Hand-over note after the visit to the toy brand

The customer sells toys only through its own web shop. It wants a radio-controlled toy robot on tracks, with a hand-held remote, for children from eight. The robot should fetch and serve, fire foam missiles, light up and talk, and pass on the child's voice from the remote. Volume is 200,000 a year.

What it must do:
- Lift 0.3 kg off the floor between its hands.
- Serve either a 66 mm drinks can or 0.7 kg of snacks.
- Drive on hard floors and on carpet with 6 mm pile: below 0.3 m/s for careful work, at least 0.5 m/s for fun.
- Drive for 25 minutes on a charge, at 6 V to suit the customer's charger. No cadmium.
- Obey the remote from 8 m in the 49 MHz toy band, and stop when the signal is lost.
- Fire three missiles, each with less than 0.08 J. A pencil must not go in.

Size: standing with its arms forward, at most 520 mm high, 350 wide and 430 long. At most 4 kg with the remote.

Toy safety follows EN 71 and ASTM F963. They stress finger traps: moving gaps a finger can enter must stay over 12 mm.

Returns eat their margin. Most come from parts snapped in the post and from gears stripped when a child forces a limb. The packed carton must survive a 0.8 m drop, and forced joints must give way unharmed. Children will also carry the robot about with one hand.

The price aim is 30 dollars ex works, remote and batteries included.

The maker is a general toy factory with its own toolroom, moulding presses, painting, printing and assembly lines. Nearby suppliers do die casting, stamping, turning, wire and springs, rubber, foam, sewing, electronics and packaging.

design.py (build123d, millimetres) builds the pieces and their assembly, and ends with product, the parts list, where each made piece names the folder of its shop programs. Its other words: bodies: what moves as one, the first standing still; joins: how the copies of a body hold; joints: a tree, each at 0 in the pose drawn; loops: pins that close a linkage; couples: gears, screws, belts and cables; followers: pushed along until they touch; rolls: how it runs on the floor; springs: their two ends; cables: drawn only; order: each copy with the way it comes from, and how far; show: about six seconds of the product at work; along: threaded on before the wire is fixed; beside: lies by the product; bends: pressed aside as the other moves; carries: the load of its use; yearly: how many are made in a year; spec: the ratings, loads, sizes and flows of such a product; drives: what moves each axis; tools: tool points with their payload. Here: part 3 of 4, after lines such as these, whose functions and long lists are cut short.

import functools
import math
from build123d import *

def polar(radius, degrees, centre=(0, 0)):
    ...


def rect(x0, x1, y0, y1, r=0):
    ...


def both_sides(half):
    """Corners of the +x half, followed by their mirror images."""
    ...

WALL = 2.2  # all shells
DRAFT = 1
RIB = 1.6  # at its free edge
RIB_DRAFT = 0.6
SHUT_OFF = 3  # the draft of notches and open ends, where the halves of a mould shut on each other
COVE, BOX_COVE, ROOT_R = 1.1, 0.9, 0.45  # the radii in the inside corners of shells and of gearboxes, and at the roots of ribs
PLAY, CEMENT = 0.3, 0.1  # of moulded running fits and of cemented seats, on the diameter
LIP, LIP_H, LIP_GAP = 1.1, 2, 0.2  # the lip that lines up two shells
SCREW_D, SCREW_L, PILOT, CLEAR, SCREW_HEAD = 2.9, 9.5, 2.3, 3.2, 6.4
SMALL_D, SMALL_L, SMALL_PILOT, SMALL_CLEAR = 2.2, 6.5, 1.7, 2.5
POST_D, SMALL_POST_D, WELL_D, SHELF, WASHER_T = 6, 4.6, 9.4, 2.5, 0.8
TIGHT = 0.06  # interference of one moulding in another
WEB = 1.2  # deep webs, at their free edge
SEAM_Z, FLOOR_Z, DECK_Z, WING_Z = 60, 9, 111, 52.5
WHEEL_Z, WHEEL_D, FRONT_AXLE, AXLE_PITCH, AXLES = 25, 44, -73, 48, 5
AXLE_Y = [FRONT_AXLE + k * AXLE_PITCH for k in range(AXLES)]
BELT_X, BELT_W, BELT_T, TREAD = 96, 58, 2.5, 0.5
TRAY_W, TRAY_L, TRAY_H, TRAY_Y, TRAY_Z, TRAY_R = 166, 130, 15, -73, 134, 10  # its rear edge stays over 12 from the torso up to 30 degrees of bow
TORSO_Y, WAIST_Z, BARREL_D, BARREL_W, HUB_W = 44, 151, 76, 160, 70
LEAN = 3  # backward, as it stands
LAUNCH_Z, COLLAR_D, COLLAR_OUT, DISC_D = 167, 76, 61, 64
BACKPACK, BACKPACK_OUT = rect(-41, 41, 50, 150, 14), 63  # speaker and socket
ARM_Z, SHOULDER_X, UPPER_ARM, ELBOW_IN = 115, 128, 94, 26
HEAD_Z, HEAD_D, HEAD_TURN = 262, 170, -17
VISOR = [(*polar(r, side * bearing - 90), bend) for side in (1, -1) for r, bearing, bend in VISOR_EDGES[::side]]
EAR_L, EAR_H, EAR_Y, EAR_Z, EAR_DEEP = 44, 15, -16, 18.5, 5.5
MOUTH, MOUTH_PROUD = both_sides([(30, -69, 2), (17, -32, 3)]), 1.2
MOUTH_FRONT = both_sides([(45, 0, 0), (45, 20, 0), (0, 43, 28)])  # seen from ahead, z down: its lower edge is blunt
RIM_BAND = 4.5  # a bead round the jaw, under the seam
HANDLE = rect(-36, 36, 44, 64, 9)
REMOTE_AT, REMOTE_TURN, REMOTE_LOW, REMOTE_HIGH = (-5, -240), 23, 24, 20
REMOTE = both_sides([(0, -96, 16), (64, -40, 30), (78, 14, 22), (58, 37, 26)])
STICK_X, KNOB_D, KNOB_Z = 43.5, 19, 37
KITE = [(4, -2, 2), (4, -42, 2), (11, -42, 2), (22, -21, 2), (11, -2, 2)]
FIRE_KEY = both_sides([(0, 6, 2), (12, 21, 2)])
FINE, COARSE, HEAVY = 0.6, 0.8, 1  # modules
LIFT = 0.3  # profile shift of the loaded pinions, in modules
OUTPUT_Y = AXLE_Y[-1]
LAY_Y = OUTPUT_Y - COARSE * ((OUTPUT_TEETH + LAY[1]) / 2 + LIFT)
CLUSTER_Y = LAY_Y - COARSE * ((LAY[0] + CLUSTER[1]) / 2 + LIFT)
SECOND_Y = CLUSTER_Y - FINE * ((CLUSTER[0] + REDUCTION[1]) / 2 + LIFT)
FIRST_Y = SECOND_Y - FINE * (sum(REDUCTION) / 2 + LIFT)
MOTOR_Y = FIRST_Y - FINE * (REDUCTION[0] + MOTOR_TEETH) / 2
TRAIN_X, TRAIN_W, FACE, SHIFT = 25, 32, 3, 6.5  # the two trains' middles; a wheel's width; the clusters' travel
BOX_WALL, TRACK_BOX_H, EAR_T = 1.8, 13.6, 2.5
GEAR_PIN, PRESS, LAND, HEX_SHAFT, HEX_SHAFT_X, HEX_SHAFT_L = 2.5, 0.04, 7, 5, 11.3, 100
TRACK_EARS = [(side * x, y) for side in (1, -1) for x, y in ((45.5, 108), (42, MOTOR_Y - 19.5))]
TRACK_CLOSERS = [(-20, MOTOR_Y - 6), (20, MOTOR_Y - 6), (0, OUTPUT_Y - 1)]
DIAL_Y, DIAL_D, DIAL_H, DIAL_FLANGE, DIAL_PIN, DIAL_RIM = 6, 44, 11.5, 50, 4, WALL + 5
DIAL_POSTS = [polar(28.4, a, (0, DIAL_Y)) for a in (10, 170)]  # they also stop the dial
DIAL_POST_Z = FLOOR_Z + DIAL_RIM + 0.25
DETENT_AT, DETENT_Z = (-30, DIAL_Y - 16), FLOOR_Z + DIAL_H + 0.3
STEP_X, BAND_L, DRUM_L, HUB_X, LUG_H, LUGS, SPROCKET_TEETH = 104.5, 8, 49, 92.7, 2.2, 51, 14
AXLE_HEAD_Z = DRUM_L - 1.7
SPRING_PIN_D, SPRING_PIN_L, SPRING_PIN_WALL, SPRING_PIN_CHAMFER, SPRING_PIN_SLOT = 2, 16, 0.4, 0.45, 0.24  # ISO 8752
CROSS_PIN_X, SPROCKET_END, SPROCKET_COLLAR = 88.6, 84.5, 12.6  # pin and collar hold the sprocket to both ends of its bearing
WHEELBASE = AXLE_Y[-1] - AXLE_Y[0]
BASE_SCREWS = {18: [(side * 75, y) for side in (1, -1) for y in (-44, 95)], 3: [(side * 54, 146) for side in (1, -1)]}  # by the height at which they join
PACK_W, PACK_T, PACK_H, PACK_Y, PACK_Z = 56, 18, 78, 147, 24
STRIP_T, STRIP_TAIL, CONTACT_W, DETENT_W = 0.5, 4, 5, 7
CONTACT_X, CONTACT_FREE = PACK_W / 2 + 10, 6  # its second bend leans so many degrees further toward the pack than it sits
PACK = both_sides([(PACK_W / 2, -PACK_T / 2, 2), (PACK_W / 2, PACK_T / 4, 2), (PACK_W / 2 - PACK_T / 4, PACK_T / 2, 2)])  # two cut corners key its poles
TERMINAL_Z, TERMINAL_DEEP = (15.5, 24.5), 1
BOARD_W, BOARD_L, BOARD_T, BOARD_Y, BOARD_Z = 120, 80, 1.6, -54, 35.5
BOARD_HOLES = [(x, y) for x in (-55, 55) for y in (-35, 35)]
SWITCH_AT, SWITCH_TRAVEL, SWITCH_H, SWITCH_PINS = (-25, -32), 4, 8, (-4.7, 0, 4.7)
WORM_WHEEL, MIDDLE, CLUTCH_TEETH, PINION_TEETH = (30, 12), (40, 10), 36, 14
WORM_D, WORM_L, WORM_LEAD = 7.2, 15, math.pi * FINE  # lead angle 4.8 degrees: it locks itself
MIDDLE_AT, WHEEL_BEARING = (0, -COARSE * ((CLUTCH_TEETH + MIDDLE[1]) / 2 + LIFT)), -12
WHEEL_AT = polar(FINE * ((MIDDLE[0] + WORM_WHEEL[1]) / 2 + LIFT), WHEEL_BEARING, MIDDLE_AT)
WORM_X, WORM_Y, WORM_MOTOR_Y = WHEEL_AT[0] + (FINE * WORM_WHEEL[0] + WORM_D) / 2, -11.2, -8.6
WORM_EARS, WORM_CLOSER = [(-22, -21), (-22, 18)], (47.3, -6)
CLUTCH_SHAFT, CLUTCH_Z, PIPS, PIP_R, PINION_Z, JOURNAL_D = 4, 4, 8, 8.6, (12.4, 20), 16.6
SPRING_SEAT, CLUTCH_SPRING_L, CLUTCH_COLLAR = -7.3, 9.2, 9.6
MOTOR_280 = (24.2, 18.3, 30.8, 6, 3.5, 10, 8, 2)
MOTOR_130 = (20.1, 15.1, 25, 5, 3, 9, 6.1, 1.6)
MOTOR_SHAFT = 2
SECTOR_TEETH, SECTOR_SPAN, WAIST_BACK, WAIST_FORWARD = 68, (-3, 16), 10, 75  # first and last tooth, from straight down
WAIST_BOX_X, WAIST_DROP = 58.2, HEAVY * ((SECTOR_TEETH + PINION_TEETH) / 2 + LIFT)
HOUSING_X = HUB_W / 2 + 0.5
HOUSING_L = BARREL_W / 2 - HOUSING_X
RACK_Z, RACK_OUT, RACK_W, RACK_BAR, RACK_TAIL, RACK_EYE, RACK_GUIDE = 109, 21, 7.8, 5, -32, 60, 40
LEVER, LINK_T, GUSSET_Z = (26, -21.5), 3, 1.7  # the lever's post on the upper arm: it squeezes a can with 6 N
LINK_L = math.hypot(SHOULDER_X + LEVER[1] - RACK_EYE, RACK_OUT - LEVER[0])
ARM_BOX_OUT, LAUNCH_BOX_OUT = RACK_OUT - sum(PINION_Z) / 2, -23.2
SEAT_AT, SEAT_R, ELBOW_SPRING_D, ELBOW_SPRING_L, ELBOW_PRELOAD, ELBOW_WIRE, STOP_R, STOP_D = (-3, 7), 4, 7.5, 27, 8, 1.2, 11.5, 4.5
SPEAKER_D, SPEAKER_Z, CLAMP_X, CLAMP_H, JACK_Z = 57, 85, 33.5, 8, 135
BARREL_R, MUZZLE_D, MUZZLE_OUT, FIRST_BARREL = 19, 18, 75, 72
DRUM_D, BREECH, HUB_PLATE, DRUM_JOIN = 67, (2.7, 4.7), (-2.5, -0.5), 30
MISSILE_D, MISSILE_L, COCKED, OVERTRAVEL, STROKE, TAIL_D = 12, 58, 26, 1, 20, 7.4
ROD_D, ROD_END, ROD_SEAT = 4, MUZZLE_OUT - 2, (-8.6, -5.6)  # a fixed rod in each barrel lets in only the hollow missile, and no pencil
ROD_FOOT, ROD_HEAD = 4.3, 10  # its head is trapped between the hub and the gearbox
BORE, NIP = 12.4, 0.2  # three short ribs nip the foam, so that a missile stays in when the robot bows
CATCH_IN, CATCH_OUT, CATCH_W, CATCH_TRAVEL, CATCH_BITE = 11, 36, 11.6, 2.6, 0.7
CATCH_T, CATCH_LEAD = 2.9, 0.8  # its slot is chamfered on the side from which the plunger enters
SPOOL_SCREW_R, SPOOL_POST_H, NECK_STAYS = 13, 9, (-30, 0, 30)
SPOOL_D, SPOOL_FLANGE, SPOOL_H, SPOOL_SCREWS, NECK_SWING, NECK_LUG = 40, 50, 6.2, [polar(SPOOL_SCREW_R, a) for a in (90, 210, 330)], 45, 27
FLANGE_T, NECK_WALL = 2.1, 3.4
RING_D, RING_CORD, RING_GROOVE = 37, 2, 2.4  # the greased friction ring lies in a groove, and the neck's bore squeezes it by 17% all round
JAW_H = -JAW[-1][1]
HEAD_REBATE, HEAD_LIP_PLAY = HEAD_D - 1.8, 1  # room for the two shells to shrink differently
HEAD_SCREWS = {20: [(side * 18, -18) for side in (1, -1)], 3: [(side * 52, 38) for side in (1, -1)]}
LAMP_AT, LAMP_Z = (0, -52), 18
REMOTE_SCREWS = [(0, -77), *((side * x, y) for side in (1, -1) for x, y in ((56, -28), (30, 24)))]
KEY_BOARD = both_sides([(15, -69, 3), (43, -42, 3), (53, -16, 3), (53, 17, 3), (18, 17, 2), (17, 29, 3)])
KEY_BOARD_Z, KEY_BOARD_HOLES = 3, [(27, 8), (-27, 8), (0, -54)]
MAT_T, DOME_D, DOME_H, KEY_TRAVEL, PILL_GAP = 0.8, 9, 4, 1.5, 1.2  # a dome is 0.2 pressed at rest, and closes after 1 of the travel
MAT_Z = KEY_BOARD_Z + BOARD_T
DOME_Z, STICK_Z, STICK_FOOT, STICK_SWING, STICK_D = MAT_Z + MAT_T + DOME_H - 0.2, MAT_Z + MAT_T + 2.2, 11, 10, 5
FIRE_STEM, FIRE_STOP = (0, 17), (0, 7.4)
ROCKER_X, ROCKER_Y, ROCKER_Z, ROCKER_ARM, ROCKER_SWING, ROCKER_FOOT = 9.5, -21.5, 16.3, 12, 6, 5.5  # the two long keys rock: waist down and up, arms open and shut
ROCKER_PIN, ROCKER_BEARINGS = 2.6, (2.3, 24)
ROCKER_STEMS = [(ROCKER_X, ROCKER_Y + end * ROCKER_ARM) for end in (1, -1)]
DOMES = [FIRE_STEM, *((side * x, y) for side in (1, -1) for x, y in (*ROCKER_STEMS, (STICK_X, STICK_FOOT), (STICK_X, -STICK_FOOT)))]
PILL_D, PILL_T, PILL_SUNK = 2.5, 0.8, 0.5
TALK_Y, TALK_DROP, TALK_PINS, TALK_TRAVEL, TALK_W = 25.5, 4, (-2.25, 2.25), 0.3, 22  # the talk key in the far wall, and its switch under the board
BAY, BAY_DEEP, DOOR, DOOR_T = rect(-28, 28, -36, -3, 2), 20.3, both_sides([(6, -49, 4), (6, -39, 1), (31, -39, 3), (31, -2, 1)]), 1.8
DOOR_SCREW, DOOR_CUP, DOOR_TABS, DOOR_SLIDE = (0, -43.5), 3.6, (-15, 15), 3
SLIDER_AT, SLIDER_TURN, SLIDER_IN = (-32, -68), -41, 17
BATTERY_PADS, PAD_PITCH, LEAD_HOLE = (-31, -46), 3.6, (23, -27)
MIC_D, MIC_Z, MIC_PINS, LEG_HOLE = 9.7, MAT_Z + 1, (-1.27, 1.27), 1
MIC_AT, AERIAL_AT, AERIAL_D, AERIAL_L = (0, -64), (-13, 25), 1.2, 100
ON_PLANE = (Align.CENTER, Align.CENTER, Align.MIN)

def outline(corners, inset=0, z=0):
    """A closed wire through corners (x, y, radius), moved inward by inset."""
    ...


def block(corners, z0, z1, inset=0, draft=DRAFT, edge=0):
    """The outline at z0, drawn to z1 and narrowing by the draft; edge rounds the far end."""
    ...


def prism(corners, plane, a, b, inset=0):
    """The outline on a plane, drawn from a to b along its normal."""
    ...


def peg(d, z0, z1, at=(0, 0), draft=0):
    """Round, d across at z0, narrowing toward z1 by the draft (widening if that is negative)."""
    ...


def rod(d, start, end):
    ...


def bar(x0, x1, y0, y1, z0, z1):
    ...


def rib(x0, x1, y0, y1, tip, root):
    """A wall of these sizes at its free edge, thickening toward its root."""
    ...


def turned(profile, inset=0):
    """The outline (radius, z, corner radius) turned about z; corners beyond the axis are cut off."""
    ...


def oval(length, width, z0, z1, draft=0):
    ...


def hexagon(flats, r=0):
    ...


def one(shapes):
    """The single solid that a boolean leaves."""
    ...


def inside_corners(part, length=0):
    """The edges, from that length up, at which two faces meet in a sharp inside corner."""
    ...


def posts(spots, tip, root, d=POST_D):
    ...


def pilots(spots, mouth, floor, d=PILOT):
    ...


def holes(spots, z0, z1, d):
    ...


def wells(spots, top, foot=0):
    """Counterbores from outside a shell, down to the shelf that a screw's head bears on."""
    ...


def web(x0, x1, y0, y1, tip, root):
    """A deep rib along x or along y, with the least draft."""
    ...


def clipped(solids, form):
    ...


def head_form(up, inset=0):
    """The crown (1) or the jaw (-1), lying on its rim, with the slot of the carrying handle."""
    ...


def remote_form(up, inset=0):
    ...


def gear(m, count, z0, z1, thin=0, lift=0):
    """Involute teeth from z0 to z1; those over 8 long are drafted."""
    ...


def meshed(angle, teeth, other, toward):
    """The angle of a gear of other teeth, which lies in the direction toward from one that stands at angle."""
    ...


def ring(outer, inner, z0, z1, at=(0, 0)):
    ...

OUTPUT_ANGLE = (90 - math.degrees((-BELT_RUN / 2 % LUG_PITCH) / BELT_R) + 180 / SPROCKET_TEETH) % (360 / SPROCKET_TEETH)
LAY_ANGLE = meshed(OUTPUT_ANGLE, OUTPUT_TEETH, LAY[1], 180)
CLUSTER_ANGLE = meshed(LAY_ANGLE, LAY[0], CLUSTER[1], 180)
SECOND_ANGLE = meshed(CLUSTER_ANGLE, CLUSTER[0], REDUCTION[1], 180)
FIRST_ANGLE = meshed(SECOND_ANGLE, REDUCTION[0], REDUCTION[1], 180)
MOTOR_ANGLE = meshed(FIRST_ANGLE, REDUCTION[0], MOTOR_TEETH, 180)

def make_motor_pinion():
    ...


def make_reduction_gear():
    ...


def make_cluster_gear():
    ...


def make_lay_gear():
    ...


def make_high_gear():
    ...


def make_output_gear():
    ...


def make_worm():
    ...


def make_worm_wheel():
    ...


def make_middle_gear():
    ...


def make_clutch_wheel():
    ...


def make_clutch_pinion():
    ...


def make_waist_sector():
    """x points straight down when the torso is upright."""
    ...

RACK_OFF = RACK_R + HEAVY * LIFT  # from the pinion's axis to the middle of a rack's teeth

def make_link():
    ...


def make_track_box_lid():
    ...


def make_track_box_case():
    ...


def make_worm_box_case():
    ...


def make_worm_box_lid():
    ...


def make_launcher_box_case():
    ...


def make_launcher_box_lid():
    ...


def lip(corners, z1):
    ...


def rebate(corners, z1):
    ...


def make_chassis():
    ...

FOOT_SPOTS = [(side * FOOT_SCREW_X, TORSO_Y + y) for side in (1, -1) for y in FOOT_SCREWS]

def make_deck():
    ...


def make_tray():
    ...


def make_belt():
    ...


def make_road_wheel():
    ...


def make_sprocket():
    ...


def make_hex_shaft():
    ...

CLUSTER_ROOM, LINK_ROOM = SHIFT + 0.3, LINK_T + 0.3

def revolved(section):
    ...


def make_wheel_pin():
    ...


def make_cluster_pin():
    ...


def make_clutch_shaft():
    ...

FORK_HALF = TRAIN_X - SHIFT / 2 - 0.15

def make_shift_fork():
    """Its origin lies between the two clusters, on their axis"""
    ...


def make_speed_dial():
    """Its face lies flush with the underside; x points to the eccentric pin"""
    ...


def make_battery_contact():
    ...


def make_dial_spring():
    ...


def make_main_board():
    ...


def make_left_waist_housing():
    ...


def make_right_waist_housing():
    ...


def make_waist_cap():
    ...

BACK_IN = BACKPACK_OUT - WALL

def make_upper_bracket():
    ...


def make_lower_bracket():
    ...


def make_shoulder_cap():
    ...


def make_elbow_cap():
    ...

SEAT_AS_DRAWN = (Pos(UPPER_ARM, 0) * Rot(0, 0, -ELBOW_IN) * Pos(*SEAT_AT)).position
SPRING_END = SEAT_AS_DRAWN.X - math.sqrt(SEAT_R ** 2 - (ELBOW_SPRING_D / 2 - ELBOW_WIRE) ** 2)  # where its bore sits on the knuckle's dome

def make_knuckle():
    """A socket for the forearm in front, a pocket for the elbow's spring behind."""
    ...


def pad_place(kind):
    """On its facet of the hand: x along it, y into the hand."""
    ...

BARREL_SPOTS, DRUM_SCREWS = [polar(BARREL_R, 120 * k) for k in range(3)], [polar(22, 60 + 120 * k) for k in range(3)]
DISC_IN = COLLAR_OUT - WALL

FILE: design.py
def make_drum():
    with BuildPart() as drum:
        add([peg(DRUM_D, BREECH[1], DISC_IN - 0.3, draft=0.7), peg(DISC_D, DISC_IN - 1, COLLAR_OUT, draft=2), *(peg(MUZZLE_D + 5, COLLAR_OUT, COLLAR_OUT + 8, at, 7) for at in BARREL_SPOTS)])
        add(peg(DRUM_D - 2 * WALL - 0.6, BREECH[1], DISC_IN, draft=0.8), mode=Mode.SUBTRACT)
        add(posts(DRUM_SCREWS, DRUM_JOIN, DISC_IN + 1))
        add([*posts(BARREL_SPOTS, DISC_IN - 1, MUZZLE_OUT, MUZZLE_D + 0.15), *pilots(DRUM_SCREWS, DRUM_JOIN, DRUM_JOIN + 15)], mode=Mode.SUBTRACT)
    return drum.part


def make_barrel():
    r, stop = MUZZLE_D / 2, COCKED + STROKE
    with BuildPart() as barrel:
        add(turned([(7.55, BREECH[1], 0), (r + 1.3, BREECH[1], 0), (r + 0.65, DISC_IN, 0), (r, DISC_IN, 0), (r - 0.2, MUZZLE_OUT, 1), (BORE / 2 + 0.35, MUZZLE_OUT, 0.5), (BORE / 2, stop, 0), (7.05, stop, 0)]))
        with PolarLocations(0, 3):
            add(prism([(6.6, stop, 0), (MISSILE_D / 2 - NIP, stop, 0), (MISSILE_D / 2 - NIP, stop + 2, 0), (6.6, stop + 5, 0)], Plane.XZ, -0.5, 0.5))
    return barrel.part


def make_breech_plate():
    with BuildPart() as plate:
        add([peg(DRUM_D, *BREECH), *(ring(14.9, 11.6, BREECH[1], BREECH[1] + 2, at) for at in BARREL_SPOTS)])
        add([*holes(BARREL_SPOTS, *BREECH, TAIL_D + PLAY), *holes(DRUM_SCREWS, 0, 6, WELL_D + 0.8)], mode=Mode.SUBTRACT)
    return plate.part


def make_drum_hub():
    top, y, stop = HUB_PLATE[1], CATCH_W / 2 + 0.15, CATCH_IN - CATCH_TRAVEL - 0.1
    with BuildPart() as hub:
        add([peg(DRUM_D, *HUB_PLATE), peg(21, HUB_PLATE[0], LAUNCH_BOX_OUT + PINION_Z[0] + 0.2, draft=DRAFT), *posts(DRUM_SCREWS, DRUM_JOIN, top - 1, WELL_D), ring(8, 4.6, top, BREECH[0]),
             *(peg(TAIL_D + 4.2, HUB_PLATE[0], ROD_SEAT[0], at, DRAFT) for at in BARREL_SPOTS)])
        with PolarLocations(0, 3):  # guides of a catch and its spring
            add([prism([(x, side * w, 0) for x, w in ((3.4, 1.6), (stop, 1.6), (stop, y + 1.2), (CATCH_IN + 4.3, y + 1.2), (CATCH_IN + 4.3, y), (31, y), (31, y + 2.6), (stop - 1.4, y + 2.6), (stop - 1.4, 3), (3.4, 3))],
                       Plane.XY, top - 0.5, BREECH[0]) for side in (1, -1)])
        add([gear(HEAVY, PINION_TEETH, HUB_PLATE[0] - 7.9, HUB_PLATE[0], thin=-0.08, lift=LIFT), peg(17, HUB_PLATE[0] - 7.8, HUB_PLATE[0] - 10), peg(4.6, HUB_PLATE[0] - 1, top),
             *(s for at in BARREL_SPOTS for s in (peg(TAIL_D + 0.6, ROD_SEAT[1], top, at, -DRAFT), peg(ROD_FOOT - TIGHT, ROD_SEAT[0], top, at))),
             *(s for at in DRUM_SCREWS for s in (peg(SCREW_HEAD, DRUM_JOIN - SHELF, -3, at, -RIB_DRAFT), peg(CLEAR, 0, DRUM_JOIN, at)))], mode=Mode.SUBTRACT)
    return hub.part


PLUNGER_TIP = HUB_PLATE[1] - 3.9


def plunger_bore(end=COCKED):
    return peg(ROD_D + 0.2, PLUNGER_TIP, end, draft=-0.55)


def make_plunger():
    """A sleeve that slides on the barrel's rod."""
    r, neck, under = TAIL_D / 2, TAIL_D / 2 - CATCH_BITE - 0.05, HUB_PLATE[1] + 0.1
    with BuildPart() as plunger:
        add(revolved([(0, PLUNGER_TIP), (r - 0.9, PLUNGER_TIP), (r, under - 1), (r, under), (neck, under), (neck, BREECH[0] + 0.3), (r, BREECH[0] + 1.2), (r, COCKED - 2), (6.9, COCKED - 2), (6.9, COCKED), (0, COCKED)]))
        add(plunger_bore(), mode=Mode.SUBTRACT)
    return plunger.part


def make_barrel_rod():
    (seat, foot), r = ROD_SEAT, ROD_HEAD / 2
    with BuildPart() as part:
        add(revolved([(0, seat - 2), (2.8, seat - 2), (r, seat - 1.7), (r, seat - 0.3), (2.8, seat), (ROD_FOOT / 2, seat), (ROD_FOOT / 2, foot), (ROD_D / 2, foot), (ROD_D / 2, ROD_END), (0, ROD_END)]))
        fillet(part.edges().filter_by(GeomType.CIRCLE).sort_by(Axis.Z)[-1], 1.5)
    return part.part


def make_catch():
    y, hole = CATCH_W / 2, BARREL_R + CATCH_BITE + 0.2
    with BuildPart() as catch:
        with BuildSketch():
            add(Face(outline([(x, side * w, r) for side in (1, -1) for x, w, r in ((CATCH_IN, y + 1.1, 0), (CATCH_IN + 4.2, y + 1.1, 0), (CATCH_IN + 4.2, y, 0), (CATCH_OUT - 3.4, y, 1), (CATCH_OUT, 0.8, 1))[::side]])))
            with Locations((hole + 1, 0)):
                SlotCenterToCenter(2, TAIL_D + 0.4, mode=Mode.SUBTRACT)
        extrude(amount=CATCH_T, dir=(0, 0, 1))
        chamfer(catch.faces().sort_by(Axis.Z)[-1].inner_wires()[0].edges(), CATCH_LEAD)
    return catch.part


def missile_bore(mouth=0):
    return peg(ROD_D + 0.4, MISSILE_L - 5, mouth, draft=-0.55)


def make_missile():
    with BuildPart() as missile:
        Cylinder(MISSILE_D / 2, MISSILE_L, align=ON_PLANE)
        fillet(missile.edges().sort_by(Axis.Z)[-1], 4)
        add(missile_bore(), mode=Mode.SUBTRACT)
    return missile.part


# ---------------------------------------------------------------- head

EAR_PLANE = Plane((HEAD_D / 2 + 5, EAR_Y, EAR_Z), (0, 1, 0), (1, 0, 0))
EAR_LAMP, EAR_SEAT = (10, 0), -28
EAR_GATE = (-12, 1.5, -38)  # the end of a pin behind the cup's floor, which takes the gate


def ear_hole(inset=0):
    return EAR_PLANE * oval(EAR_L + 1 - 2 * inset, EAR_H + 1 - 2 * inset, 0, -42, DRAFT)


def make_crown():
    with BuildPart() as crown:
        add(head_form(1))
        add(head_form(1, WALL), mode=Mode.SUBTRACT)
        add(clipped([s for foot, spots in HEAD_SCREWS.items() for s in posts(spots, foot, 60)], head_form(1, WALL / 2)))
        add([prism(VISOR, Plane.XY, 10, 60), ear_hole(), ear_hole().mirror(Plane.YZ), peg(HEAD_REBATE, 0, LIP_H + 0.2) - block(HANDLE, -1, 5, -WALL - 1.5),
             *(s for foot, spots in HEAD_SCREWS.items() for s in pilots(spots, foot, foot + 20))], mode=Mode.SUBTRACT)
    return crown.part


def neck_ribs():
    """A ring through the spool's posts and a fan of stays toward the handle, by which the whole robot is carried"""
    top = JAW_H - SPOOL_POST_H
    hoop = one(peg(2 * SPOOL_SCREW_R + RIB, top, 60, draft=-RIB_DRAFT) - peg(2 * SPOOL_SCREW_R - RIB, top, 60, draft=RIB_DRAFT))
    return [hoop, *(Rot(0, 0, turn) * rib(-RIB / 2, RIB / 2, SPOOL_SCREW_R, 45, top, 60) for turn in NECK_STAYS)]


def jaw():
    """Lying on its rim, so that z points down the neck."""
    mouth = one(one(block(MOUTH, 0, 50) & prism(MOUTH_FRONT, Plane.XZ, 0, 80)) & head_form(-1, -MOUTH_PROUD))
    with BuildPart() as part:
        add([head_form(-1), mouth, turned([(HEAD_D / 2 - 1.8, 0, 0), (HEAD_D / 2 + 0.4, 0, 0), (HEAD_D / 2 + 0.2, RIM_BAND, 0.8), (HEAD_D / 2 - 1.8, RIM_BAND, 0)])])
        add(head_form(-1, WALL), mode=Mode.SUBTRACT)
        inside = [*(s for foot, spots in HEAD_SCREWS.items() for s in posts(spots, -foot, 60, WELL_D)), *posts(SPOOL_SCREWS, JAW_H - SPOOL_POST_H, 60), *neck_ribs(), peg(8.6, -LAMP_Z, 60, LAMP_AT, -RIB_DRAFT)]
        add([ring(HEAD_REBATE - HEAD_LIP_PLAY, HEAD_D - 2 * WALL + 0.05, -LIP_H, 0), *clipped(inside, head_form(-1, WALL / 2 + 0.3).fuse(peg(150, -30, 1)))])
        add([*(s for foot, spots in HEAD_SCREWS.items() for s in wells(spots, 60, -foot)), *pilots(SPOOL_SCREWS, JAW_H - SPOOL_POST_H - 1, JAW_H + 1), peg(12, JAW_H - 4, JAW_H + 1),
             peg(5.8 + CEMENT, -LAMP_Z, 2 - LAMP_Z, LAMP_AT), peg(5, -LAMP_Z, 21.5, LAMP_AT, RIB_DRAFT), Pos(*LAMP_AT) * block(rect(-1.7, 1.7, 0, 8), -LAMP_Z - 1, 9 - LAMP_Z)], mode=Mode.SUBTRACT)
        fillet([edge for edge in inside_corners(part.part) if (edge @ 0.5).Z > JAW_H - SPOOL_POST_H - 0.1], ROOT_R)
    return part.part


def make_jaw():
    return mirror(jaw(), Plane.XY)


def make_visor():
    with BuildPart() as visor:
        add(one(prism(VISOR, Plane.XY, 10, 60, -2.2) & head_form(1)))
        add([head_form(1, WALL + 1.3), one(bar(-99, 99, -99, 99, 5, 70).cut(head_form(1, WALL + 0.03), prism(VISOR, Plane.XY, 0, 80, 0.15)))], mode=Mode.SUBTRACT)
    return visor.part


def make_left_ear_cup():
    with BuildPart() as cup:
        add(one(ear_hole(0.06) & head_form(1)))
        add(head_form(1, EAR_DEEP + 1.5), mode=Mode.SUBTRACT)
        fillet(cup.edges(Select.NEW), 0.5)  # blunts the floor's edge, inside the head
        add(one(ear_hole(1.3) - head_form(1, EAR_DEEP)), mode=Mode.SUBTRACT)
        add(clipped([EAR_PLANE * peg(7.4, EAR_SEAT, 0, EAR_LAMP, -DRAFT), EAR_PLANE * peg(1.8, EAR_GATE[2], 0, EAR_GATE[:2], -DRAFT)], head_form(1, EAR_DEEP + 0.7)))
        add(EAR_PLANE * peg(5 + CEMENT, 0, -45, EAR_LAMP), mode=Mode.SUBTRACT)
    return cup.part


def make_right_ear_cup():
    return mirror(make_left_ear_cup(), Plane.YZ)


def make_neck_spool():
    """Its top, on z = 0, is screwed under the jaw"""
    with BuildPart() as spool:
        add([peg(SPOOL_D, -SPOOL_H, -RING_GROOVE), peg(RING_D, -SPOOL_H, 0), peg(SPOOL_FLANGE, -SPOOL_H, FLANGE_T - SPOOL_H), prism(both_sides([(5.1, NECK_LUG - 5, 0), (0, NECK_LUG + 3.9, 1.95)]), Plane.XY, -SPOOL_H, FLANGE_T - SPOOL_H)])
        add([peg(RING_D - 3.6, -SPOOL_H, -SHELF, draft=DRAFT), peg(12, -SPOOL_H, 0), *holes(SPOOL_SCREWS, -SPOOL_H, 0, CLEAR)], mode=Mode.SUBTRACT)
    return spool.part


# ---------------------------------------------------------------- remote

KITES = {side: [(side * x, y, r) for x, y, r in KITE] for side in (1, -1)}
SLIDER = Pos(*SLIDER_AT) * Rot(0, 0, SLIDER_TURN)  # x along the wall, y inward
SLIDER_Z = (KEY_BOARD_Z - SWITCH_H - 3.6, KEY_BOARD_Z - SWITCH_H - 0.6)

def make_remote_top():
    sticks = [side * STICK_X for side in (1, -1)]
    with BuildPart() as top:
        add(remote_form(1))
        add([remote_form(1, WALL), rebate(REMOTE, LIP_H + 0.2)], mode=Mode.SUBTRACT)
        bearings = [one(rib(x + side * 5.2 - 1, x + side * 5.2 + 1, -4.5, 4.5, STICK_Z - 2.1, 30) - prism(rect(-2.12, 2.12, -5, STICK_Z + 2.12, 2.1), Plane.YZ, x - 9, x + 9)) for x in sticks for side in (1, -1)]
        r = ROCKER_PIN / 2 + 0.08
        notch = prism(rect(ROCKER_Y - r, ROCKER_Y + r, 0, ROCKER_Z + r, r - 0.02), Plane.YZ, -30, 30)
        bearings += [one(rib(side * x - RIB / 2, side * x + RIB / 2, ROCKER_Y - 3.5, ROCKER_Y + 3.5, ROCKER_Z - 2, 30) - notch) for x in ROCKER_BEARINGS for side in (1, -1)]
        add(clipped([*posts(REMOTE_SCREWS, 0, 30), *bearings, peg(13, MIC_Z + 2, 30, MIC_AT, -RIB_DRAFT)], remote_form(1, WALL / 2)))
        add([*pilots(REMOTE_SCREWS, 0, 14), prism(FIRE_KEY, Plane.XY, 15, 22, -0.25), *(prism(plan, Plane.XY, 15, 22, -0.5) for plan in KITES.values()),
             *(prism(rect(x - 3, x + 3, -6, 6, 2.9), Plane.XY, 20, 30) for x in sticks),
             peg(MIC_D + 0.6, MIC_Z + 2, REMOTE_HIGH - WALL, MIC_AT, DRAFT), prism([(*polar(3, 90 + 120 * k, MIC_AT), 0.6) for k in range(3)], Plane.XY, 12, 22), peg(AERIAL_D + 0.8, 12, 22, AERIAL_AT)], mode=Mode.SUBTRACT)
    return top.part


def battery_bay(grow=0):
    """Seen from the rim, with z pointing down."""
    pocket = rect(-3.9, 3.9, DOOR_SCREW[1] - DOOR_SLIDE - 3.9, DOOR_SCREW[1] + 3.9, 3.8)
    return [block(plan, REMOTE_LOW - deep - grow, REMOTE_LOW + 1, -grow, draft=-DRAFT) for plan, deep in ((BAY, BAY_DEEP), (DOOR_RECESS, DOOR_T), (pocket, DOOR_CUP))]


DOOR_RECESS = [(x + math.copysign(0.2, x), y - DOOR_SLIDE - 0.2 if y < -20 else y + 0.2, r) for x, y, r in DOOR]


def tab_windows():
    return [block(rect(x - 4.4, x + 4.4, BAY[2][1] - 1, BAY[2][1] + 5), REMOTE_LOW - WALL, -1, draft=-SHUT_OFF) for x in DOOR_TABS]


def slider_notch():
    return SLIDER * block(rect(-6.2, 6.2, -2, 5), 0.2 - SLIDER_Z[0], -LIP_H - 1, draft=-SHUT_OFF)


def talk_notch():
    return block(rect(-TALK_W / 2 - 0.2, TALK_W / 2 + 0.2, 33, 40), 7.2, -LIP_H - 1, draft=-SHUT_OFF)


def remote_bottom():
    floor = REMOTE_LOW - 1
    with BuildPart() as bottom:
        add(remote_form(-1))
        add(remote_form(-1, WALL).cut(*battery_bay(1.8)), mode=Mode.SUBTRACT)
        add([lip(REMOTE, -LIP_H), *clipped(posts(REMOTE_SCREWS, 0, 30, WELL_D), remote_form(-1, WALL / 2)), *posts(KEY_BOARD_HOLES, -KEY_BOARD_Z, floor, SMALL_POST_D), *posts([DOOR_SCREW], floor - 9, floor - 3, SMALL_POST_D)])
        add([*battery_bay(), *wells(REMOTE_SCREWS, 30), *pilots(KEY_BOARD_HOLES, -KEY_BOARD_Z, 16, SMALL_PILOT), *pilots([DOOR_SCREW], floor - 10, floor + 1, SMALL_PILOT), *tab_windows(),
             peg(6, 0, 6, LEAD_HOLE), slider_notch(), talk_notch()], mode=Mode.SUBTRACT)
    return bottom.part


def make_remote_bottom():
    return mirror(remote_bottom(), Plane.XY)


def make_battery_door():
    edge = DOOR[3][1]
    with BuildPart() as door:
        add([prism(DOOR, Plane.XY, 0, DOOR_T), peg(7.4, 0, DOOR_CUP, DOOR_SCREW, DRAFT)])
        add([s for x in DOOR_TABS for s in (bar(x - 4, x + 4, edge - 4, edge - 1.6, DOOR_T - 0.5, WALL + 1.6), bar(x - 4, x + 4, edge - 2, edge + 2, WALL + 0.1, WALL + 1.6))])
        add([peg(SMALL_CLEAR, -1, 5, DOOR_SCREW), peg(4.6, 0, 2, DOOR_SCREW), *(bar(x - 4.5, x + 4.5, edge - 1.6, edge + 1, -1, DOOR_T + 0.2) for x in DOOR_TABS)], mode=Mode.SUBTRACT)
    return door.part


KEY_TOP = REMOTE_HIGH + 3


def rocker(side):
    """It rocks on two pins and presses a dome with either end; the blade between them bears on the board and stops it."""
    x, centre = side * ROCKER_X, ROCKER_Z - MAT_Z
    heel = ROCKER_Z - (centre - ROCKER_FOOT * math.sin(math.radians(ROCKER_SWING))) / math.cos(math.radians(ROCKER_SWING))
    foot = prism([(ROCKER_Y - 9, KEY_TOP, 0), *((ROCKER_Y + k * 9, MAT_Z + 0.08 + abs(k) * (heel - MAT_Z - 0.08) * 9 / ROCKER_FOOT, 0) for k in (-1, 0, 1)), (ROCKER_Y + 9, KEY_TOP, 0)], Plane.YZ, x - 3, x + 3)
    with BuildPart() as part:
        add(block(KITES[side], ROCKER_Z, KEY_TOP, edge=1.2))
        add([rod(ROCKER_PIN, (side * a, ROCKER_Y, ROCKER_Z), (side * b, ROCKER_Y, ROCKER_Z)) for a, b in ((ROCKER_BEARINGS[0] - 1, 5.3), (20.5, ROCKER_BEARINGS[1] + 1))])
        add(block(KITES[side], ROCKER_Z, KEY_TOP - 1.6, 1.4), mode=Mode.SUBTRACT)
        add([*(peg(3.6, DOME_Z, KEY_TOP - 1, (x, y), -RIB_DRAFT) for _, y in ROCKER_STEMS), one(web(x, x, ROCKER_Y - ROCKER_FOOT + WEB / 2, ROCKER_Y + ROCKER_FOOT - WEB / 2, MAT_Z, KEY_TOP - 1) & foot)])
    return part.part


def make_left_key():
    return rocker(-1)


def make_right_key():
    return rocker(1)


def make_fire_key():
    flange = REMOTE_HIGH - WALL
    with BuildPart() as part:
        add([block(FIRE_KEY, flange, KEY_TOP, edge=1.2), prism(FIRE_KEY, Plane.XY, flange - 1.2, flange, -1.2)])
        add(block(FIRE_KEY, flange - 1.2, KEY_TOP - 1.6, 1.4), mode=Mode.SUBTRACT)
        add([peg(3.6, DOME_Z, KEY_TOP - 1, FIRE_STEM, -RIB_DRAFT), peg(2.2, MAT_Z + KEY_TRAVEL, flange - 1, FIRE_STOP, -RIB_DRAFT)])
    return part.part


def make_talk_key():
    """z points out through the remote's far wall, from the tip of its switch's plunger, and y down"""
    button = rect(-TALK_W / 2, TALK_W / 2, -0.6, 5.9, 1.5)
    with BuildPart() as part:
        add([prism(rect(-TALK_W / 2 - 2, TALK_W / 2 + 2, -3, 7.5, 1), Plane.XY, 0, 1.8), block(button, 1.8, 8, edge=1), peg(6, 0, -2.5, draft=DRAFT)])
        add([*(block(rect(side * 4, side * (TALK_W / 2 - 1.6), 1, 4.3), 0, 6.4) for side in (1, -1)), block(rect(-2.8, 2.8, 3.2, 4.3), 0, 6.4), peg(3.5 - TIGHT, -2.5, 0)], mode=Mode.SUBTRACT)
    return part.part


def make_stick_lever():
    """Rocks about z, and stands along y"""
    foot = DOME_Z - STICK_Z
    with BuildPart() as lever:
        with BuildSketch():
            add(Face(outline(both_sides([(2.3, -2.1, 1.9), (4, foot, 1), (STICK_FOOT + 2.5, foot, 0), (STICK_FOOT + 2.5, foot + 2.4, 1), (3, foot + 4.5, 0)]))))
        extrude(amount=2, both=True)
        add([peg(4, 0, side * 6.5, draft=DRAFT) for side in (1, -1)])
        add(rod(STICK_D, (0, foot + 1, 0), (0, KNOB_Z - STICK_Z + 8.3, 0)))
    return lever.part


def make_stick_knob():
    r = KNOB_D / 2
    with BuildPart() as knob:
        add(turned([(0, -10.5, 0), (4.1, -10.5, 0), (4.35, 7.6, 0), (r - 2.1, 6.4, 3), (r - 1.7, 0, 0), (r, 0, 0), (r - 0.3, 9, 6), (0, 10.5, 0)]))
        add(peg(STICK_D + CEMENT / 2, 8.3, -10.5, draft=-RIB_DRAFT), mode=Mode.SUBTRACT)
    return knob.part


def make_key_pill():
    with BuildPart() as pill:
        Cylinder(PILL_D / 2, PILL_T, align=ON_PLANE)
    return pill.part


def make_key_mat():
    """Silicone, cured onto a carbon pill under each dome; grooves in its underside let the domes breathe."""
    plan = both_sides([(8, -58, 4), (20, -30, 6), (50, -17, 3), (50, 16.5, 3), (9, 16.5, 2), (7, 23, 3)])
    post = PILL_GAP + PILL_T - PILL_SUNK
    dome = [(0, MAT_T + DOME_H), (2.6, MAT_T + DOME_H), (2.6, MAT_T + 2.6), (DOME_D / 2, MAT_T), (DOME_D / 2, 0), (0, 0)]
    hollow = [(0, PILL_GAP + PILL_T), (PILL_D / 2, PILL_GAP + PILL_T), (PILL_D / 2, post), (1.7, post), (1.75, MAT_T + 2.2), (2.05, MAT_T + 2.2), (DOME_D / 2 - 0.8, MAT_T), (DOME_D / 2 - 0.7, 0), (0, 0)]
    with BuildPart() as mat:
        add(prism(plan, Plane.XY, 0, MAT_T))
        with Locations(*DOMES):
            add(revolved(dome))
            add(revolved(hollow), mode=Mode.SUBTRACT)
        add([bar(x - 0.5, x + 0.5, y, y + math.copysign(9, -y - 21 * (abs(x) == ROCKER_X)), 0, 0.3) for x, y in DOMES], mode=Mode.SUBTRACT)
        add([*holes(KEY_BOARD_HOLES, -1, 2, 4), peg(3.2, -1, 2, FIRE_STOP), *(bar(side * 8.2, side * 10.8, ROCKER_Y - 7, ROCKER_Y + 7, -1, 2) for side in (1, -1)),
             *(peg(3, -1, 2, (side * STICK_X, y)) for side in (1, -1) for y in (-3.5, 3.5))], mode=Mode.SUBTRACT)
    return mat.part


REMOTE_SWITCH = [tuple((SLIDER * Pos(x, SLIDER_IN)).position)[:2] for x in SWITCH_PINS]


def make_remote_board():
    """It lies face down, so its x is the remote's -x."""
    with BuildPart() as board:
        add(prism(KEY_BOARD, Plane.XY, 0, BOARD_T))
        add([*holes(KEY_BOARD_HOLES, 0, BOARD_T, SMALL_CLEAR), *holes([(-x, y) for x, y in REMOTE_SWITCH], 0, BOARD_T, 1.6), peg(AERIAL_D + 0.2, 0, BOARD_T, (-AERIAL_AT[0], AERIAL_AT[1])),
             *holes([*((x, MIC_AT[1]) for x in MIC_PINS), *((x, TALK_Y) for x in TALK_PINS)], 0, BOARD_T, LEG_HOLE)], mode=Mode.SUBTRACT)
    return board.part


def make_power_slider():
    z0, z1 = SLIDER_Z
    with BuildPart() as slider:
        add([prism(rect(-4, 4, -1, SLIDER_IN + 4, 1), Plane.XY, z0, z1), block(rect(-12, 12, -8, -0.4, 2), z0, -0.5, edge=1.5), block(rect(-12, 12, -8, -0.4, 2), z0, z0 - 5)])
        add([block(rect(-10, 10, -6, -2.4), z0 - 5, -2.5), bar(-2 + PRESS / 2, 2 - PRESS / 2, SLIDER_IN - 1.48, SLIDER_IN + 1.48, z0, z1)], mode=Mode.SUBTRACT)
    return slider.part


def make_aerial():
    with BuildPart() as aerial:
        Cylinder(AERIAL_D / 2, AERIAL_L, align=ON_PLANE)
    return aerial.part


def make_aerial_tip():
    with BuildPart() as tip:
        add(turned([(0, 0, 0), ((AERIAL_D + CEMENT) / 2, 0, 0), ((AERIAL_D + CEMENT) / 2, -6, 0), (1.8, -6, 0), (2.8, -1, 0), (2.7, 2.5, 2), (0, 2.5, 0)]))
    return tip.part


# ---------------------------------------------------------------- bought parts, to their catalogue sizes

def motor_can(sizes):
    d, flats, length, cap, tabs, _, boss, boss_h = sizes
    with BuildPart() as motor:
        for less, z0, z1 in ((0, 0, cap - length), (1, cap - length, -length)):
            add(one(peg(d - less, z0, z1) & bar(-d, d, (less - flats) / 2, (flats - less) / 2, z0, z1)))
        add([peg(boss, 0, boss_h), peg(boss, -length, -length - tabs / 2), *(bar(side * d * 0.33 - 0.2, side * d * 0.33 + 0.2, -d / 20, d / 20, -length, -length - tabs) for side in (1, -1))])
        add(peg(MOTOR_SHAFT + 0.04, boss_h, -boss_h - 1), mode=Mode.SUBTRACT)
    return motor.part


def motor_shaft(sizes):
    with BuildPart() as shaft:
        add(peg(MOTOR_SHAFT, -sizes[7] - 0.9, sizes[5]))
        chamfer(shaft.edges().group_by(Axis.Z)[-1], 0.2)
    return shaft.part


def make_motor_capacitor():
    """Its leads lie across the ends of a motor's terminals."""
    with BuildPart() as capacitor:
        add([peg(5, -1.5, 1), rod(0.5, (-8.3, 0, -0.25), (8.3, 0, -0.25))])
    return capacitor.part


def make_talk_switch():
    """It hangs under the board from z = 0, and faces y."""
    with BuildPart() as body:
        add([bar(-3.6, 3.6, -2, 2, -TALK_DROP - 3, 0), *(peg(0.8, 0, BOARD_T + 0.8, (x, 0)) for x in TALK_PINS)])
        add(rod(3.6, (0, 0, -TALK_DROP), (0, 2, -TALK_DROP)), mode=Mode.SUBTRACT)
    return body.part


def make_talk_plunger():
    with BuildPart() as plunger:
        add(rod(3.5, (0, TALK_TRAVEL, -TALK_DROP), (0, 6, -TALK_DROP)))
    return plunger.part


def tapping_screw(d, length):
    head, high = 1.9 * d, 0.83 * d
    with BuildPart() as screw:
        add(revolved([(0, -length), (0.1 * d, -length), (d / 2, 0.8 * d - length), (d / 2, 0), (head / 2, 0), (head / 2, 0.55 * high), (0.33 * head, high), (0, high)]))
        add([bar(-a, a, -b, b, high / 2, high + 1) for a, b in ((0.45 * d, 0.1 * d), (0.1 * d, 0.45 * d))], mode=Mode.SUBTRACT)
    return screw.part


def dowel(length):
    with BuildPart() as pin:
        add(peg(GEAR_PIN, 0, length))
        chamfer(pin.edges().filter_by(GeomType.CIRCLE), 0.25)
    return pin.part


def make_spring_pin_pin():
    with BuildPart() as pin:
        with Locations((0, 0, -SPRING_PIN_L / 2)):
            Cylinder(SPRING_PIN_D / 2, SPRING_PIN_L)
            chamfer(pin.edges().filter_by(GeomType.CIRCLE), SPRING_PIN_CHAMFER, 0.5 * SPRING_PIN_WALL)
            Cylinder(SPRING_PIN_D / 2 - SPRING_PIN_WALL, SPRING_PIN_L, mode=Mode.SUBTRACT)
        with Locations((0, -SPRING_PIN_D / 2, -SPRING_PIN_L / 2)):
            Box(SPRING_PIN_SLOT, SPRING_PIN_D, SPRING_PIN_L, mode=Mode.SUBTRACT)
    return pin.part


# Coil springs: wire, outside diameter, active coils, free and fitted length
SPRINGS = {
    "Waist clutch spring": (1.2, CLUTCH_COLLAR, 3, 13.1, CLUTCH_SPRING_L),  # 46 N: after its bearings' friction the waist holds 3.2 N m greased, 3.8 dry
    "Clutch spring": (1, CLUTCH_COLLAR, 3, 14, CLUTCH_SPRING_L),  # 26 N: the arms' clutch holds 0.56 N m, and jumps at 0.7
    "Drum clutch spring": (0.8, 8, 3, 13.2, CLUTCH_SPRING_L),  # 15 N: it holds 0.33 N m, three times what a shot takes
    "Elbow spring": (ELBOW_WIRE, ELBOW_SPRING_D, 12, ELBOW_SPRING_L + ELBOW_PRELOAD, ELBOW_SPRING_L),  # 56 N: the elbow yields at 5.8 N on the palm, whose friction then holds three times the payload
    "Firing spring": (0.6, 10, 8, 44, COCKED - 2 - BREECH[1]),  # 4.8 N cocked, which shortens the missile by less than it stands out; 0.06 J
    "Catch spring": (0.3, 3, 9, 10, CATCH_IN - 4),  # 1.4 N, and 2.3 on the cam: 670 MPa
}


def make_spring(name):
    wire, outer, _, _, fitted = SPRINGS[name]
    with BuildPart() as spring:
        add(ring(outer, outer - 2 * wire, 0, fitted))
    return spring.part


def make_battery_pack():
    with BuildPart() as pack:
        add(block(PACK, 0, PACK_H, draft=0, edge=1.5))
        chamfer(pack.edges().group_by(Axis.Z)[0], 1)
        add([bar(side * (PACK_W / 2 - TERMINAL_DEEP), side * PACK_W, -3.8, 3.8, *TERMINAL_Z) for side in (1, -1)], mode=Mode.SUBTRACT)  # sunk terminals, in which the contacts catch
        add([bar(-18, 18, PACK_T / 2 - 0.8, PACK_T / 2, z, z + 1.5) for z in range(PACK_H - 12, PACK_H - 3, 3)], mode=Mode.SUBTRACT)  # finger grooves
    return pack.part


def make_block_battery():
    with BuildPart() as battery:
        add([block(rect(-13.25, 13.25, -8.75, 8.75, 2.2), 0, 46.2, draft=0), block(rect(-13, 13, -6.5, 6.5, 4), 46.2, 51.7, draft=0, edge=1.2)])  # 6LR61, with its clip on
    return battery.part


def make_switch_body():
    with BuildPart() as body:
        add([bar(-6.15, 6.15, -3.25, 3.25, 0, 1), bar(-6.35, 6.35, -3.45, 3.45, 0.8, SWITCH_H), *(bar(x - 0.6, x + 0.6, -0.2, 0.2, -3.2, 0) for x in SWITCH_PINS)])
        add(bar(-2.1 - SWITCH_TRAVEL / 2, 2.1 + SWITCH_TRAVEL / 2, -1.6, 1.6, SWITCH_H - 1, SWITCH_H), mode=Mode.SUBTRACT)
    return body.part


def make_switch_lever():
    with BuildPart() as lever:
        add(bar(-2 - SWITCH_TRAVEL / 2, 2 - SWITCH_TRAVEL / 2, -1.5, 1.5, SWITCH_H - 0.95, SWITCH_H + 4))
    return lever.part


def make_speaker():
    r = SPEAKER_D / 2
    with BuildPart() as speaker:
        add(revolved([(0, -5.8), (10, -8), (r - 4, -1), (r - 3.5, -1), (r - 3.5, 0), (r, 0), (r, -1.5), (r - 3.8, -1.5), (22.9, -9.5), (14.5, -9.5), (14.5, -17), (0, -17)]))
        add([bar(-5.5, 5.5, -22, -15, -10.1, -9.5), *(peg(4, -10.3, -10, (x, -18.5)) for x in (-2.9, 2.9))])  # solder tags
    return speaker.part


def make_lamp():
    with BuildPart() as lamp:
        add([peg(5.8, 0, 1), peg(5, 1, 6.1), *(bar(x - 0.25, x + 0.25, -0.25, 0.25, -4, 0) for x in (-1.25, 1.25))])
        with Locations((0, 0, 6.1)):
            Sphere(2.5)
    return lamp.part


def make_socket():
    return revolved([(0, -13), (3.25, -13), (3.25, -8), (4, -8), (4, 0), (5, 0), (5, 2), (2.85, 2), (2.85, -7), (1, -7), (1, 0), (0, 0)])


def make_socket_nut():
    with BuildPart() as nut:
        add(prism(hexagon(13), Plane.XY, 0, 4))
        add(peg(8, 0, 4), mode=Mode.SUBTRACT)
    return nut.part


def make_washer():
    with BuildPart() as washer:
        add(ring(9, 3.2, 0, WASHER_T))
    return washer.part


def make_microphone():
    with BuildPart() as capsule:
        add([peg(MIC_D, 0, 4.5), *(peg(0.6, -4, 0, (x, 0)) for x in MIC_PINS)])
    return capsule.part


def make_o_ring():
    with BuildPart() as seal:
        Torus((RING_D + RING_CORD) / 2, RING_CORD / 2)
    return seal.part


# ---------------------------------------------------------------- where the pieces lie

SIDES, FLIP, THIRDS = (1, -1), Rot(180, 0, 0), [Rot(0, 0, 120 * k) for k in range(3)]  # the left side comes first


def frame(origin, x, z):
    return Location(Plane(origin, x, z))


def across(x, y, angle=0, way=1):
    """On a crosswise axis at the height of the axles."""
    return frame((x, y, WHEEL_Z), (0, *polar(1, angle)), (way, 0, 0))


def spin(degrees, at=(0, 0)):
    return Pos(*at) * Rot(0, 0, degrees)


BASE, MAIN_BOARD = Pos(0, 0, SEAM_Z), Pos(0, BOARD_Y, BOARD_Z)
MAIN_SWITCH = MAIN_BOARD * Pos(*SWITCH_AT) * FLIP
CONTACTS = [Pos(s * CONTACT_X, PACK_Y, PACK_Z) * spin(90 + 90 * s) for s in SIDES]
ROAD_WHEELS = [across(s * STEP_X, y, 0, s) for s in SIDES for y in AXLE_Y[:-1]]
SPROCKETS = [across(s * STEP_X, OUTPUT_Y, OUTPUT_ANGLE, s) for s in SIDES]
CROSS_PINS = [across(s * CROSS_PIN_X, OUTPUT_Y, OUTPUT_ANGLE, s) * Rot(-90 * s, 0, 0) * Pos(0, 0, SPRING_PIN_L / 2) for s in SIDES]
LAYS = [across(s * TRAIN_X + SHIFT - FACE, LAY_Y, LAY_ANGLE) for s in SIDES]
CLUSTERS = [across(s * TRAIN_X, CLUSTER_Y, CLUSTER_ANGLE) for s in SIDES]
SECONDS = [across(s * (TRAIN_X + 10), SECOND_Y, SECOND_ANGLE, -s) for s in SIDES]
FIRSTS = [across(s * (TRAIN_X + 13.5), FIRST_Y, FIRST_ANGLE, -s) for s in SIDES]
TRACK_MOTORS = [across(s * (TRAIN_X + TRAIN_W / 2), MOTOR_Y, 0, -s) for s in SIDES]
FORK, DIAL = Pos(SHIFT / 2, CLUSTER_Y, WHEEL_Z), Pos(0, DIAL_Y, FLOOR_Z)

WAIST = Pos(0, TORSO_Y, WAIST_Z)
TORSO = WAIST * Rot(-LEAN, 0, 0)
FRONT, BACK = TORSO * Rot(90, 0, 0), TORSO * spin(180) * Rot(90, 0, 0)
HOUSINGS = [WAIST * frame((s * HOUSING_X, 0, 0), (0, s, 0), (s, 0, 0)) for s in SIDES]
RACKS = [FRONT * frame((0, RACK_Z + s * RACK_OFF, RACK_OUT), (s, 0, 0), (0, -s, 0)) for s in SIDES]
LINKS = [TORSO * Pos(s * RACK_EYE, -RACK_OUT, ARM_Z) * spin(90 - s * math.degrees(math.acos((RACK_OUT - LEVER[0]) / LINK_L))) for s in SIDES]
BRACKETS = [TORSO * Pos(s * SHOULDER_X, 0, ARM_Z) * spin(90 - 90 * s) for s in SIDES]
SHOULDERS = {s: TORSO * Pos(s * SHOULDER_X, 0, ARM_Z) * spin(-90) for s in SIDES}
ELBOWS = {s: SHOULDERS[s] * spin(-s * ELBOW_IN, (UPPER_ARM, 0)) for s in SIDES}
ELBOW_SPRINGS = [SHOULDERS[s] * frame((SPRING_END - ELBOW_SPRING_L, s * SEAT_AS_DRAWN.Y, 0), (0, 1, 0), (1, 0, 0)) for s in SIDES]
DRUM = FRONT * spin(FIRST_BARREL, (0, LAUNCH_Z))
BORES = [DRUM * third * Pos(BARREL_R, 0) for third in THIRDS]
CATCHES = [DRUM * third * Pos(0, 0, HUB_PLATE[1] + 0.1) for third in THIRDS]
CATCH_SPRINGS = [catch * frame((4, 0, 1.5), (0, 1, 0), (1, 0, 0)) for catch in CATCHES]
HEAD = TORSO * Pos(0, 0, HEAD_Z) * spin(HEAD_TURN)
LAMPS = [HEAD * Pos(*LAMP_AT, LAMP_Z - 2), *(HEAD * frame((s * (EAR_PLANE.origin.X + EAR_SEAT - 1), EAR_Y + EAR_LAMP[0], EAR_Z), (0, 1, 0), (s, 0, 0)) for s in SIDES)]
SPEAKER, SOCKET = BACK * Pos(0, SPEAKER_Z, BACK_IN), BACK * Pos(0, JACK_Z, BACKPACK_OUT)

# The worm gearboxes of waist, arms and launcher, each timed from its pinion inward
BOXES = [WAIST * frame((WAIST_BOX_X, 0, -WAIST_DROP), (0, 0, -1), (-1, 0, 0)), FRONT * Pos(0, RACK_Z, ARM_BOX_OUT) * spin(-90), FRONT * Pos(0, LAUNCH_Z, LAUNCH_BOX_OUT) * spin(-90)]
PINION_ANGLES = [meshed(LEAN, SECTOR_TEETH, PINION_TEETH, 0), 180 / PINION_TEETH, FIRST_BARREL + 90]
MIDDLE_ANGLES = [meshed(a, CLUTCH_TEETH, MIDDLE[1], -90) for a in PINION_ANGLES]
WHEEL_ANGLES = [meshed(a, MIDDLE[0], WORM_WHEEL[1], WHEEL_BEARING) for a in MIDDLE_ANGLES]
WORM_ANGLES = [WORM_WHEEL[0] * a + 360 * (WHEEL_AT[1] - WORM_Y) / WORM_LEAD for a in WHEEL_ANGLES]
CLUTCHES = [box * spin(a) for box, a in zip(BOXES, PINION_ANGLES)]
MIDDLES = [box * spin(a, MIDDLE_AT) for box, a in zip(BOXES, MIDDLE_ANGLES)]
WORM_WHEELS = [box * spin(a, WHEEL_AT) for box, a in zip(BOXES, WHEEL_ANGLES)]
WORM_MOTORS = [box * frame((WORM_X, WORM_MOTOR_Y, 0), (-1, 0, 0), (0, -1, 0)) for box in BOXES]

CONTROL = Pos(*REMOTE_AT, REMOTE_LOW) * spin(REMOTE_TURN)
KEY_PLATE = CONTROL * Pos(0, 0, MAT_Z) * Rot(0, 180, 0)
REMOTE_SLIDE = CONTROL * SLIDER * Pos(0, SLIDER_IN, KEY_BOARD_Z) * FLIP
STICKS = [CONTROL * frame((s * STICK_X, 0, STICK_Z), (0, 1, 0), (1, 0, 0)) for s in SIDES]
BLOCK_BATTERY = CONTROL * frame((-26, -22.5, DOOR_T + 8.75 - REMOTE_LOW), (0, 1, 0), (1, 0, 0))
MICROPHONE, TALK = CONTROL * Pos(*MIC_AT, MIC_Z), CONTROL * Pos(0, TALK_Y, KEY_BOARD_Z)
MOTORS = [*((place, MOTOR_280) for place in TRACK_MOTORS + WORM_MOTORS[:2]), (WORM_MOTORS[2], MOTOR_130)]


def on_hand(side, kind):
    place = pad_place(kind)
    return ELBOWS[side] * (place if side > 0 else spin(180 - place.orientation.Z, (place.position.X, -place.position.Y)))


if __name__ == "__main__":
    screw, long_screw, small_screw = tapping_screw(SCREW_D, SCREW_L), tapping_screw(SCREW_D, 13), tapping_screw(SMALL_D, SMALL_L)
    (road_wheel, wheel_pin, sprocket, hex_shaft, belt, output_gear, lay_gear, high_gear, cluster_gear, reduction_gear, motor_pinion, contact, waist_cap, worm_box_case, worm_box_lid, worm,
     worm_wheel, middle_gear, clutch_wheel, clutch_pinion, clutch_shaft, link, upper_bracket, lower_bracket, shoulder_cap, elbow_cap, knuckle, barrel, plunger, catch, missile, stick_lever, stick_knob) = (
        make_road_wheel(), make_wheel_pin(), make_sprocket(), make_hex_shaft(), make_belt(), make_output_gear(), make_lay_gear(), make_high_gear(), make_cluster_gear(), make_reduction_gear(),
        make_motor_pinion(), make_battery_contact(), make_waist_cap(), make_worm_box_case(), make_worm_box_lid(), make_worm(), make_worm_wheel(), make_middle_gear(), make_clutch_wheel(),
        make_clutch_pinion(), make_clutch_shaft(), make_link(), make_upper_bracket(), make_lower_bracket(), make_shoulder_cap(), make_elbow_cap(), make_knuckle(), make_barrel(), make_plunger(),
        make_catch(), make_missile(), make_stick_lever(), make_stick_knob())
    assembly = Compound(children=[
        BASE * make_chassis(),  # Chassis-1
        BASE * make_deck(),  # Deck-1
        *[BASE * Pos(*at, foot - SHELF) * FLIP * screw for foot, spots in BASE_SCREWS.items() for at in spots],  # Base screw
        Pos(0, TRAY_Y, TRAY_Z) * make_tray(),  # Tray-1
        *[place * road_wheel for place in ROAD_WHEELS],  # Road wheel
        *[place * Pos(0, 0, AXLE_HEAD_Z) * wheel_pin for place in ROAD_WHEELS],  # Wheel pin
        *[place * sprocket for place in SPROCKETS],  # Sprocket
        *[across(s * HEX_SHAFT_X, OUTPUT_Y, OUTPUT_ANGLE, s) * hex_shaft for s in SIDES],  # Hex shaft
        *[place * make_spring_pin_pin() for place in CROSS_PINS],  # Cross pin
        *[across(s * BELT_X, FRONT_AXLE + WHEELBASE / 2, 90 - 90 * s, s) * belt for s in SIDES],  # Belt
        Pos(0, 0, WHEEL_Z) * make_track_box_case(),  # Track gearbox case-1
        Pos(0, 0, WHEEL_Z) * make_track_box_lid(),  # Track gearbox lid-1
        *[Pos(*at, WHEEL_Z + EAR_T) * long_screw for at in TRACK_EARS],  # Track gearbox screw
        *[Pos(*at, WHEEL_Z + SHELF) * screw for at in TRACK_CLOSERS],  # Track lid screw
        *[across(s * TRAIN_X + 7.2, OUTPUT_Y, OUTPUT_ANGLE) * output_gear for s in SIDES],  # Output gear
        *[place * lay_gear for place in LAYS],  # Lay gear
        *[place * Pos(0, 0, -10) * high_gear for place in LAYS],  # High gear
        *[place * Pos(0, 0, -13) * dowel(26) for place in LAYS],  # Lay pin
        *[place * cluster_gear for place in CLUSTERS],  # Cluster gear
        *[place * reduction_gear for place in SECONDS + FIRSTS],  # Reduction gear
        *[place * Pos(0, 0, -2.5) * dowel(22) for place in SECONDS + FIRSTS],  # Reduction pin
        *[across(s * (TRAIN_X + 13.5), MOTOR_Y, MOTOR_ANGLE, -s) * motor_pinion for s in SIDES],  # Motor pinion
        *[place * motor_can(MOTOR_280) for place in TRACK_MOTORS + WORM_MOTORS[:2]],  # Motor
        *[place * motor_shaft(MOTOR_280) for place in TRACK_MOTORS + WORM_MOTORS[:2]],  # Motor shaft
        *[place * Pos(0, 0, -sizes[2] - sizes[4]) * make_motor_capacitor() for place, sizes in MOTORS],  # Motor capacitor
        FORK * make_shift_fork(),  # Shift fork-1
        *[across(SHIFT / 2 + s * (FORK_HALF + CLUSTER_ROOM), CLUSTER_Y, 0, s) * make_cluster_pin() for s in SIDES],  # Cluster pin
        DIAL * make_speed_dial(),  # Speed dial-1
        *[Pos(*at, DIAL_POST_Z) * make_washer() for at in DIAL_POSTS],  # Dial washer
        *[Pos(*at, DIAL_POST_Z + WASHER_T) * small_screw for at in DIAL_POSTS],  # Dial screw

        Pos(*DETENT_AT, DETENT_Z) * make_dial_spring(),  # Dial spring-1
        *[place * contact for place in CONTACTS],  # Battery contact
        *[place * Pos(0, 0, STRIP_T) * small_screw for place in (*CONTACTS, Pos(*DETENT_AT, DETENT_Z))],  # Strip screw
        Pos(0, PACK_Y, PACK_Z) * make_battery_pack(),  # Battery pack-1
        MAIN_BOARD * make_main_board(),  # Main board-1
        *[MAIN_BOARD * Pos(*at, BOARD_T) * screw for at in BOARD_HOLES],  # Board screw
        *[place * make_switch_body() for place in (MAIN_SWITCH, REMOTE_SLIDE)],  # Power switch
        *[place * Pos(SWITCH_TRAVEL, 0) * make_switch_lever() for place in (MAIN_SWITCH, REMOTE_SLIDE)],  # Power switch lever

        HOUSINGS[0] * make_left_waist_housing(),  # Left waist housing-1
        HOUSINGS[1] * make_right_waist_housing(),  # Right waist housing-1
        *[place * Pos(0, 0, HOUSING_L - 0.8) * waist_cap for place in HOUSINGS],  # Waist cap
        *[Pos(*at, DECK_Z - WALL) * FLIP * screw for at in FOOT_SPOTS],  # Housing screw
        TORSO * frame((WAIST_BOX_X - PINION_Z[1] - 0.1, 0, 0), (0, 0, -1), (1, 0, 0)) * make_waist_sector(),  # Waist sector-1
        *[box * worm_box_case for box in BOXES[:2]],  # Worm gearbox case
        *[box * worm_box_lid for box in BOXES[:2]],  # Worm gearbox lid
        BOXES[2] * make_launcher_box_case(),  # Launcher gearbox case-1
        BOXES[2] * make_launcher_box_lid(),  # Launcher gearbox lid-1
        *[box * Pos(*WORM_CLOSER, EAR_T) * screw for box in BOXES],  # Lid screw
        *[box * Pos(*at) * turn * Pos(0, 0, EAR_T) * long_screw for box, turn in zip(BOXES, (Pos(), FLIP, Pos())) for at in WORM_EARS],  # Worm gearbox screw
        WORM_MOTORS[2] * motor_can(MOTOR_130),  # Launcher motor-1
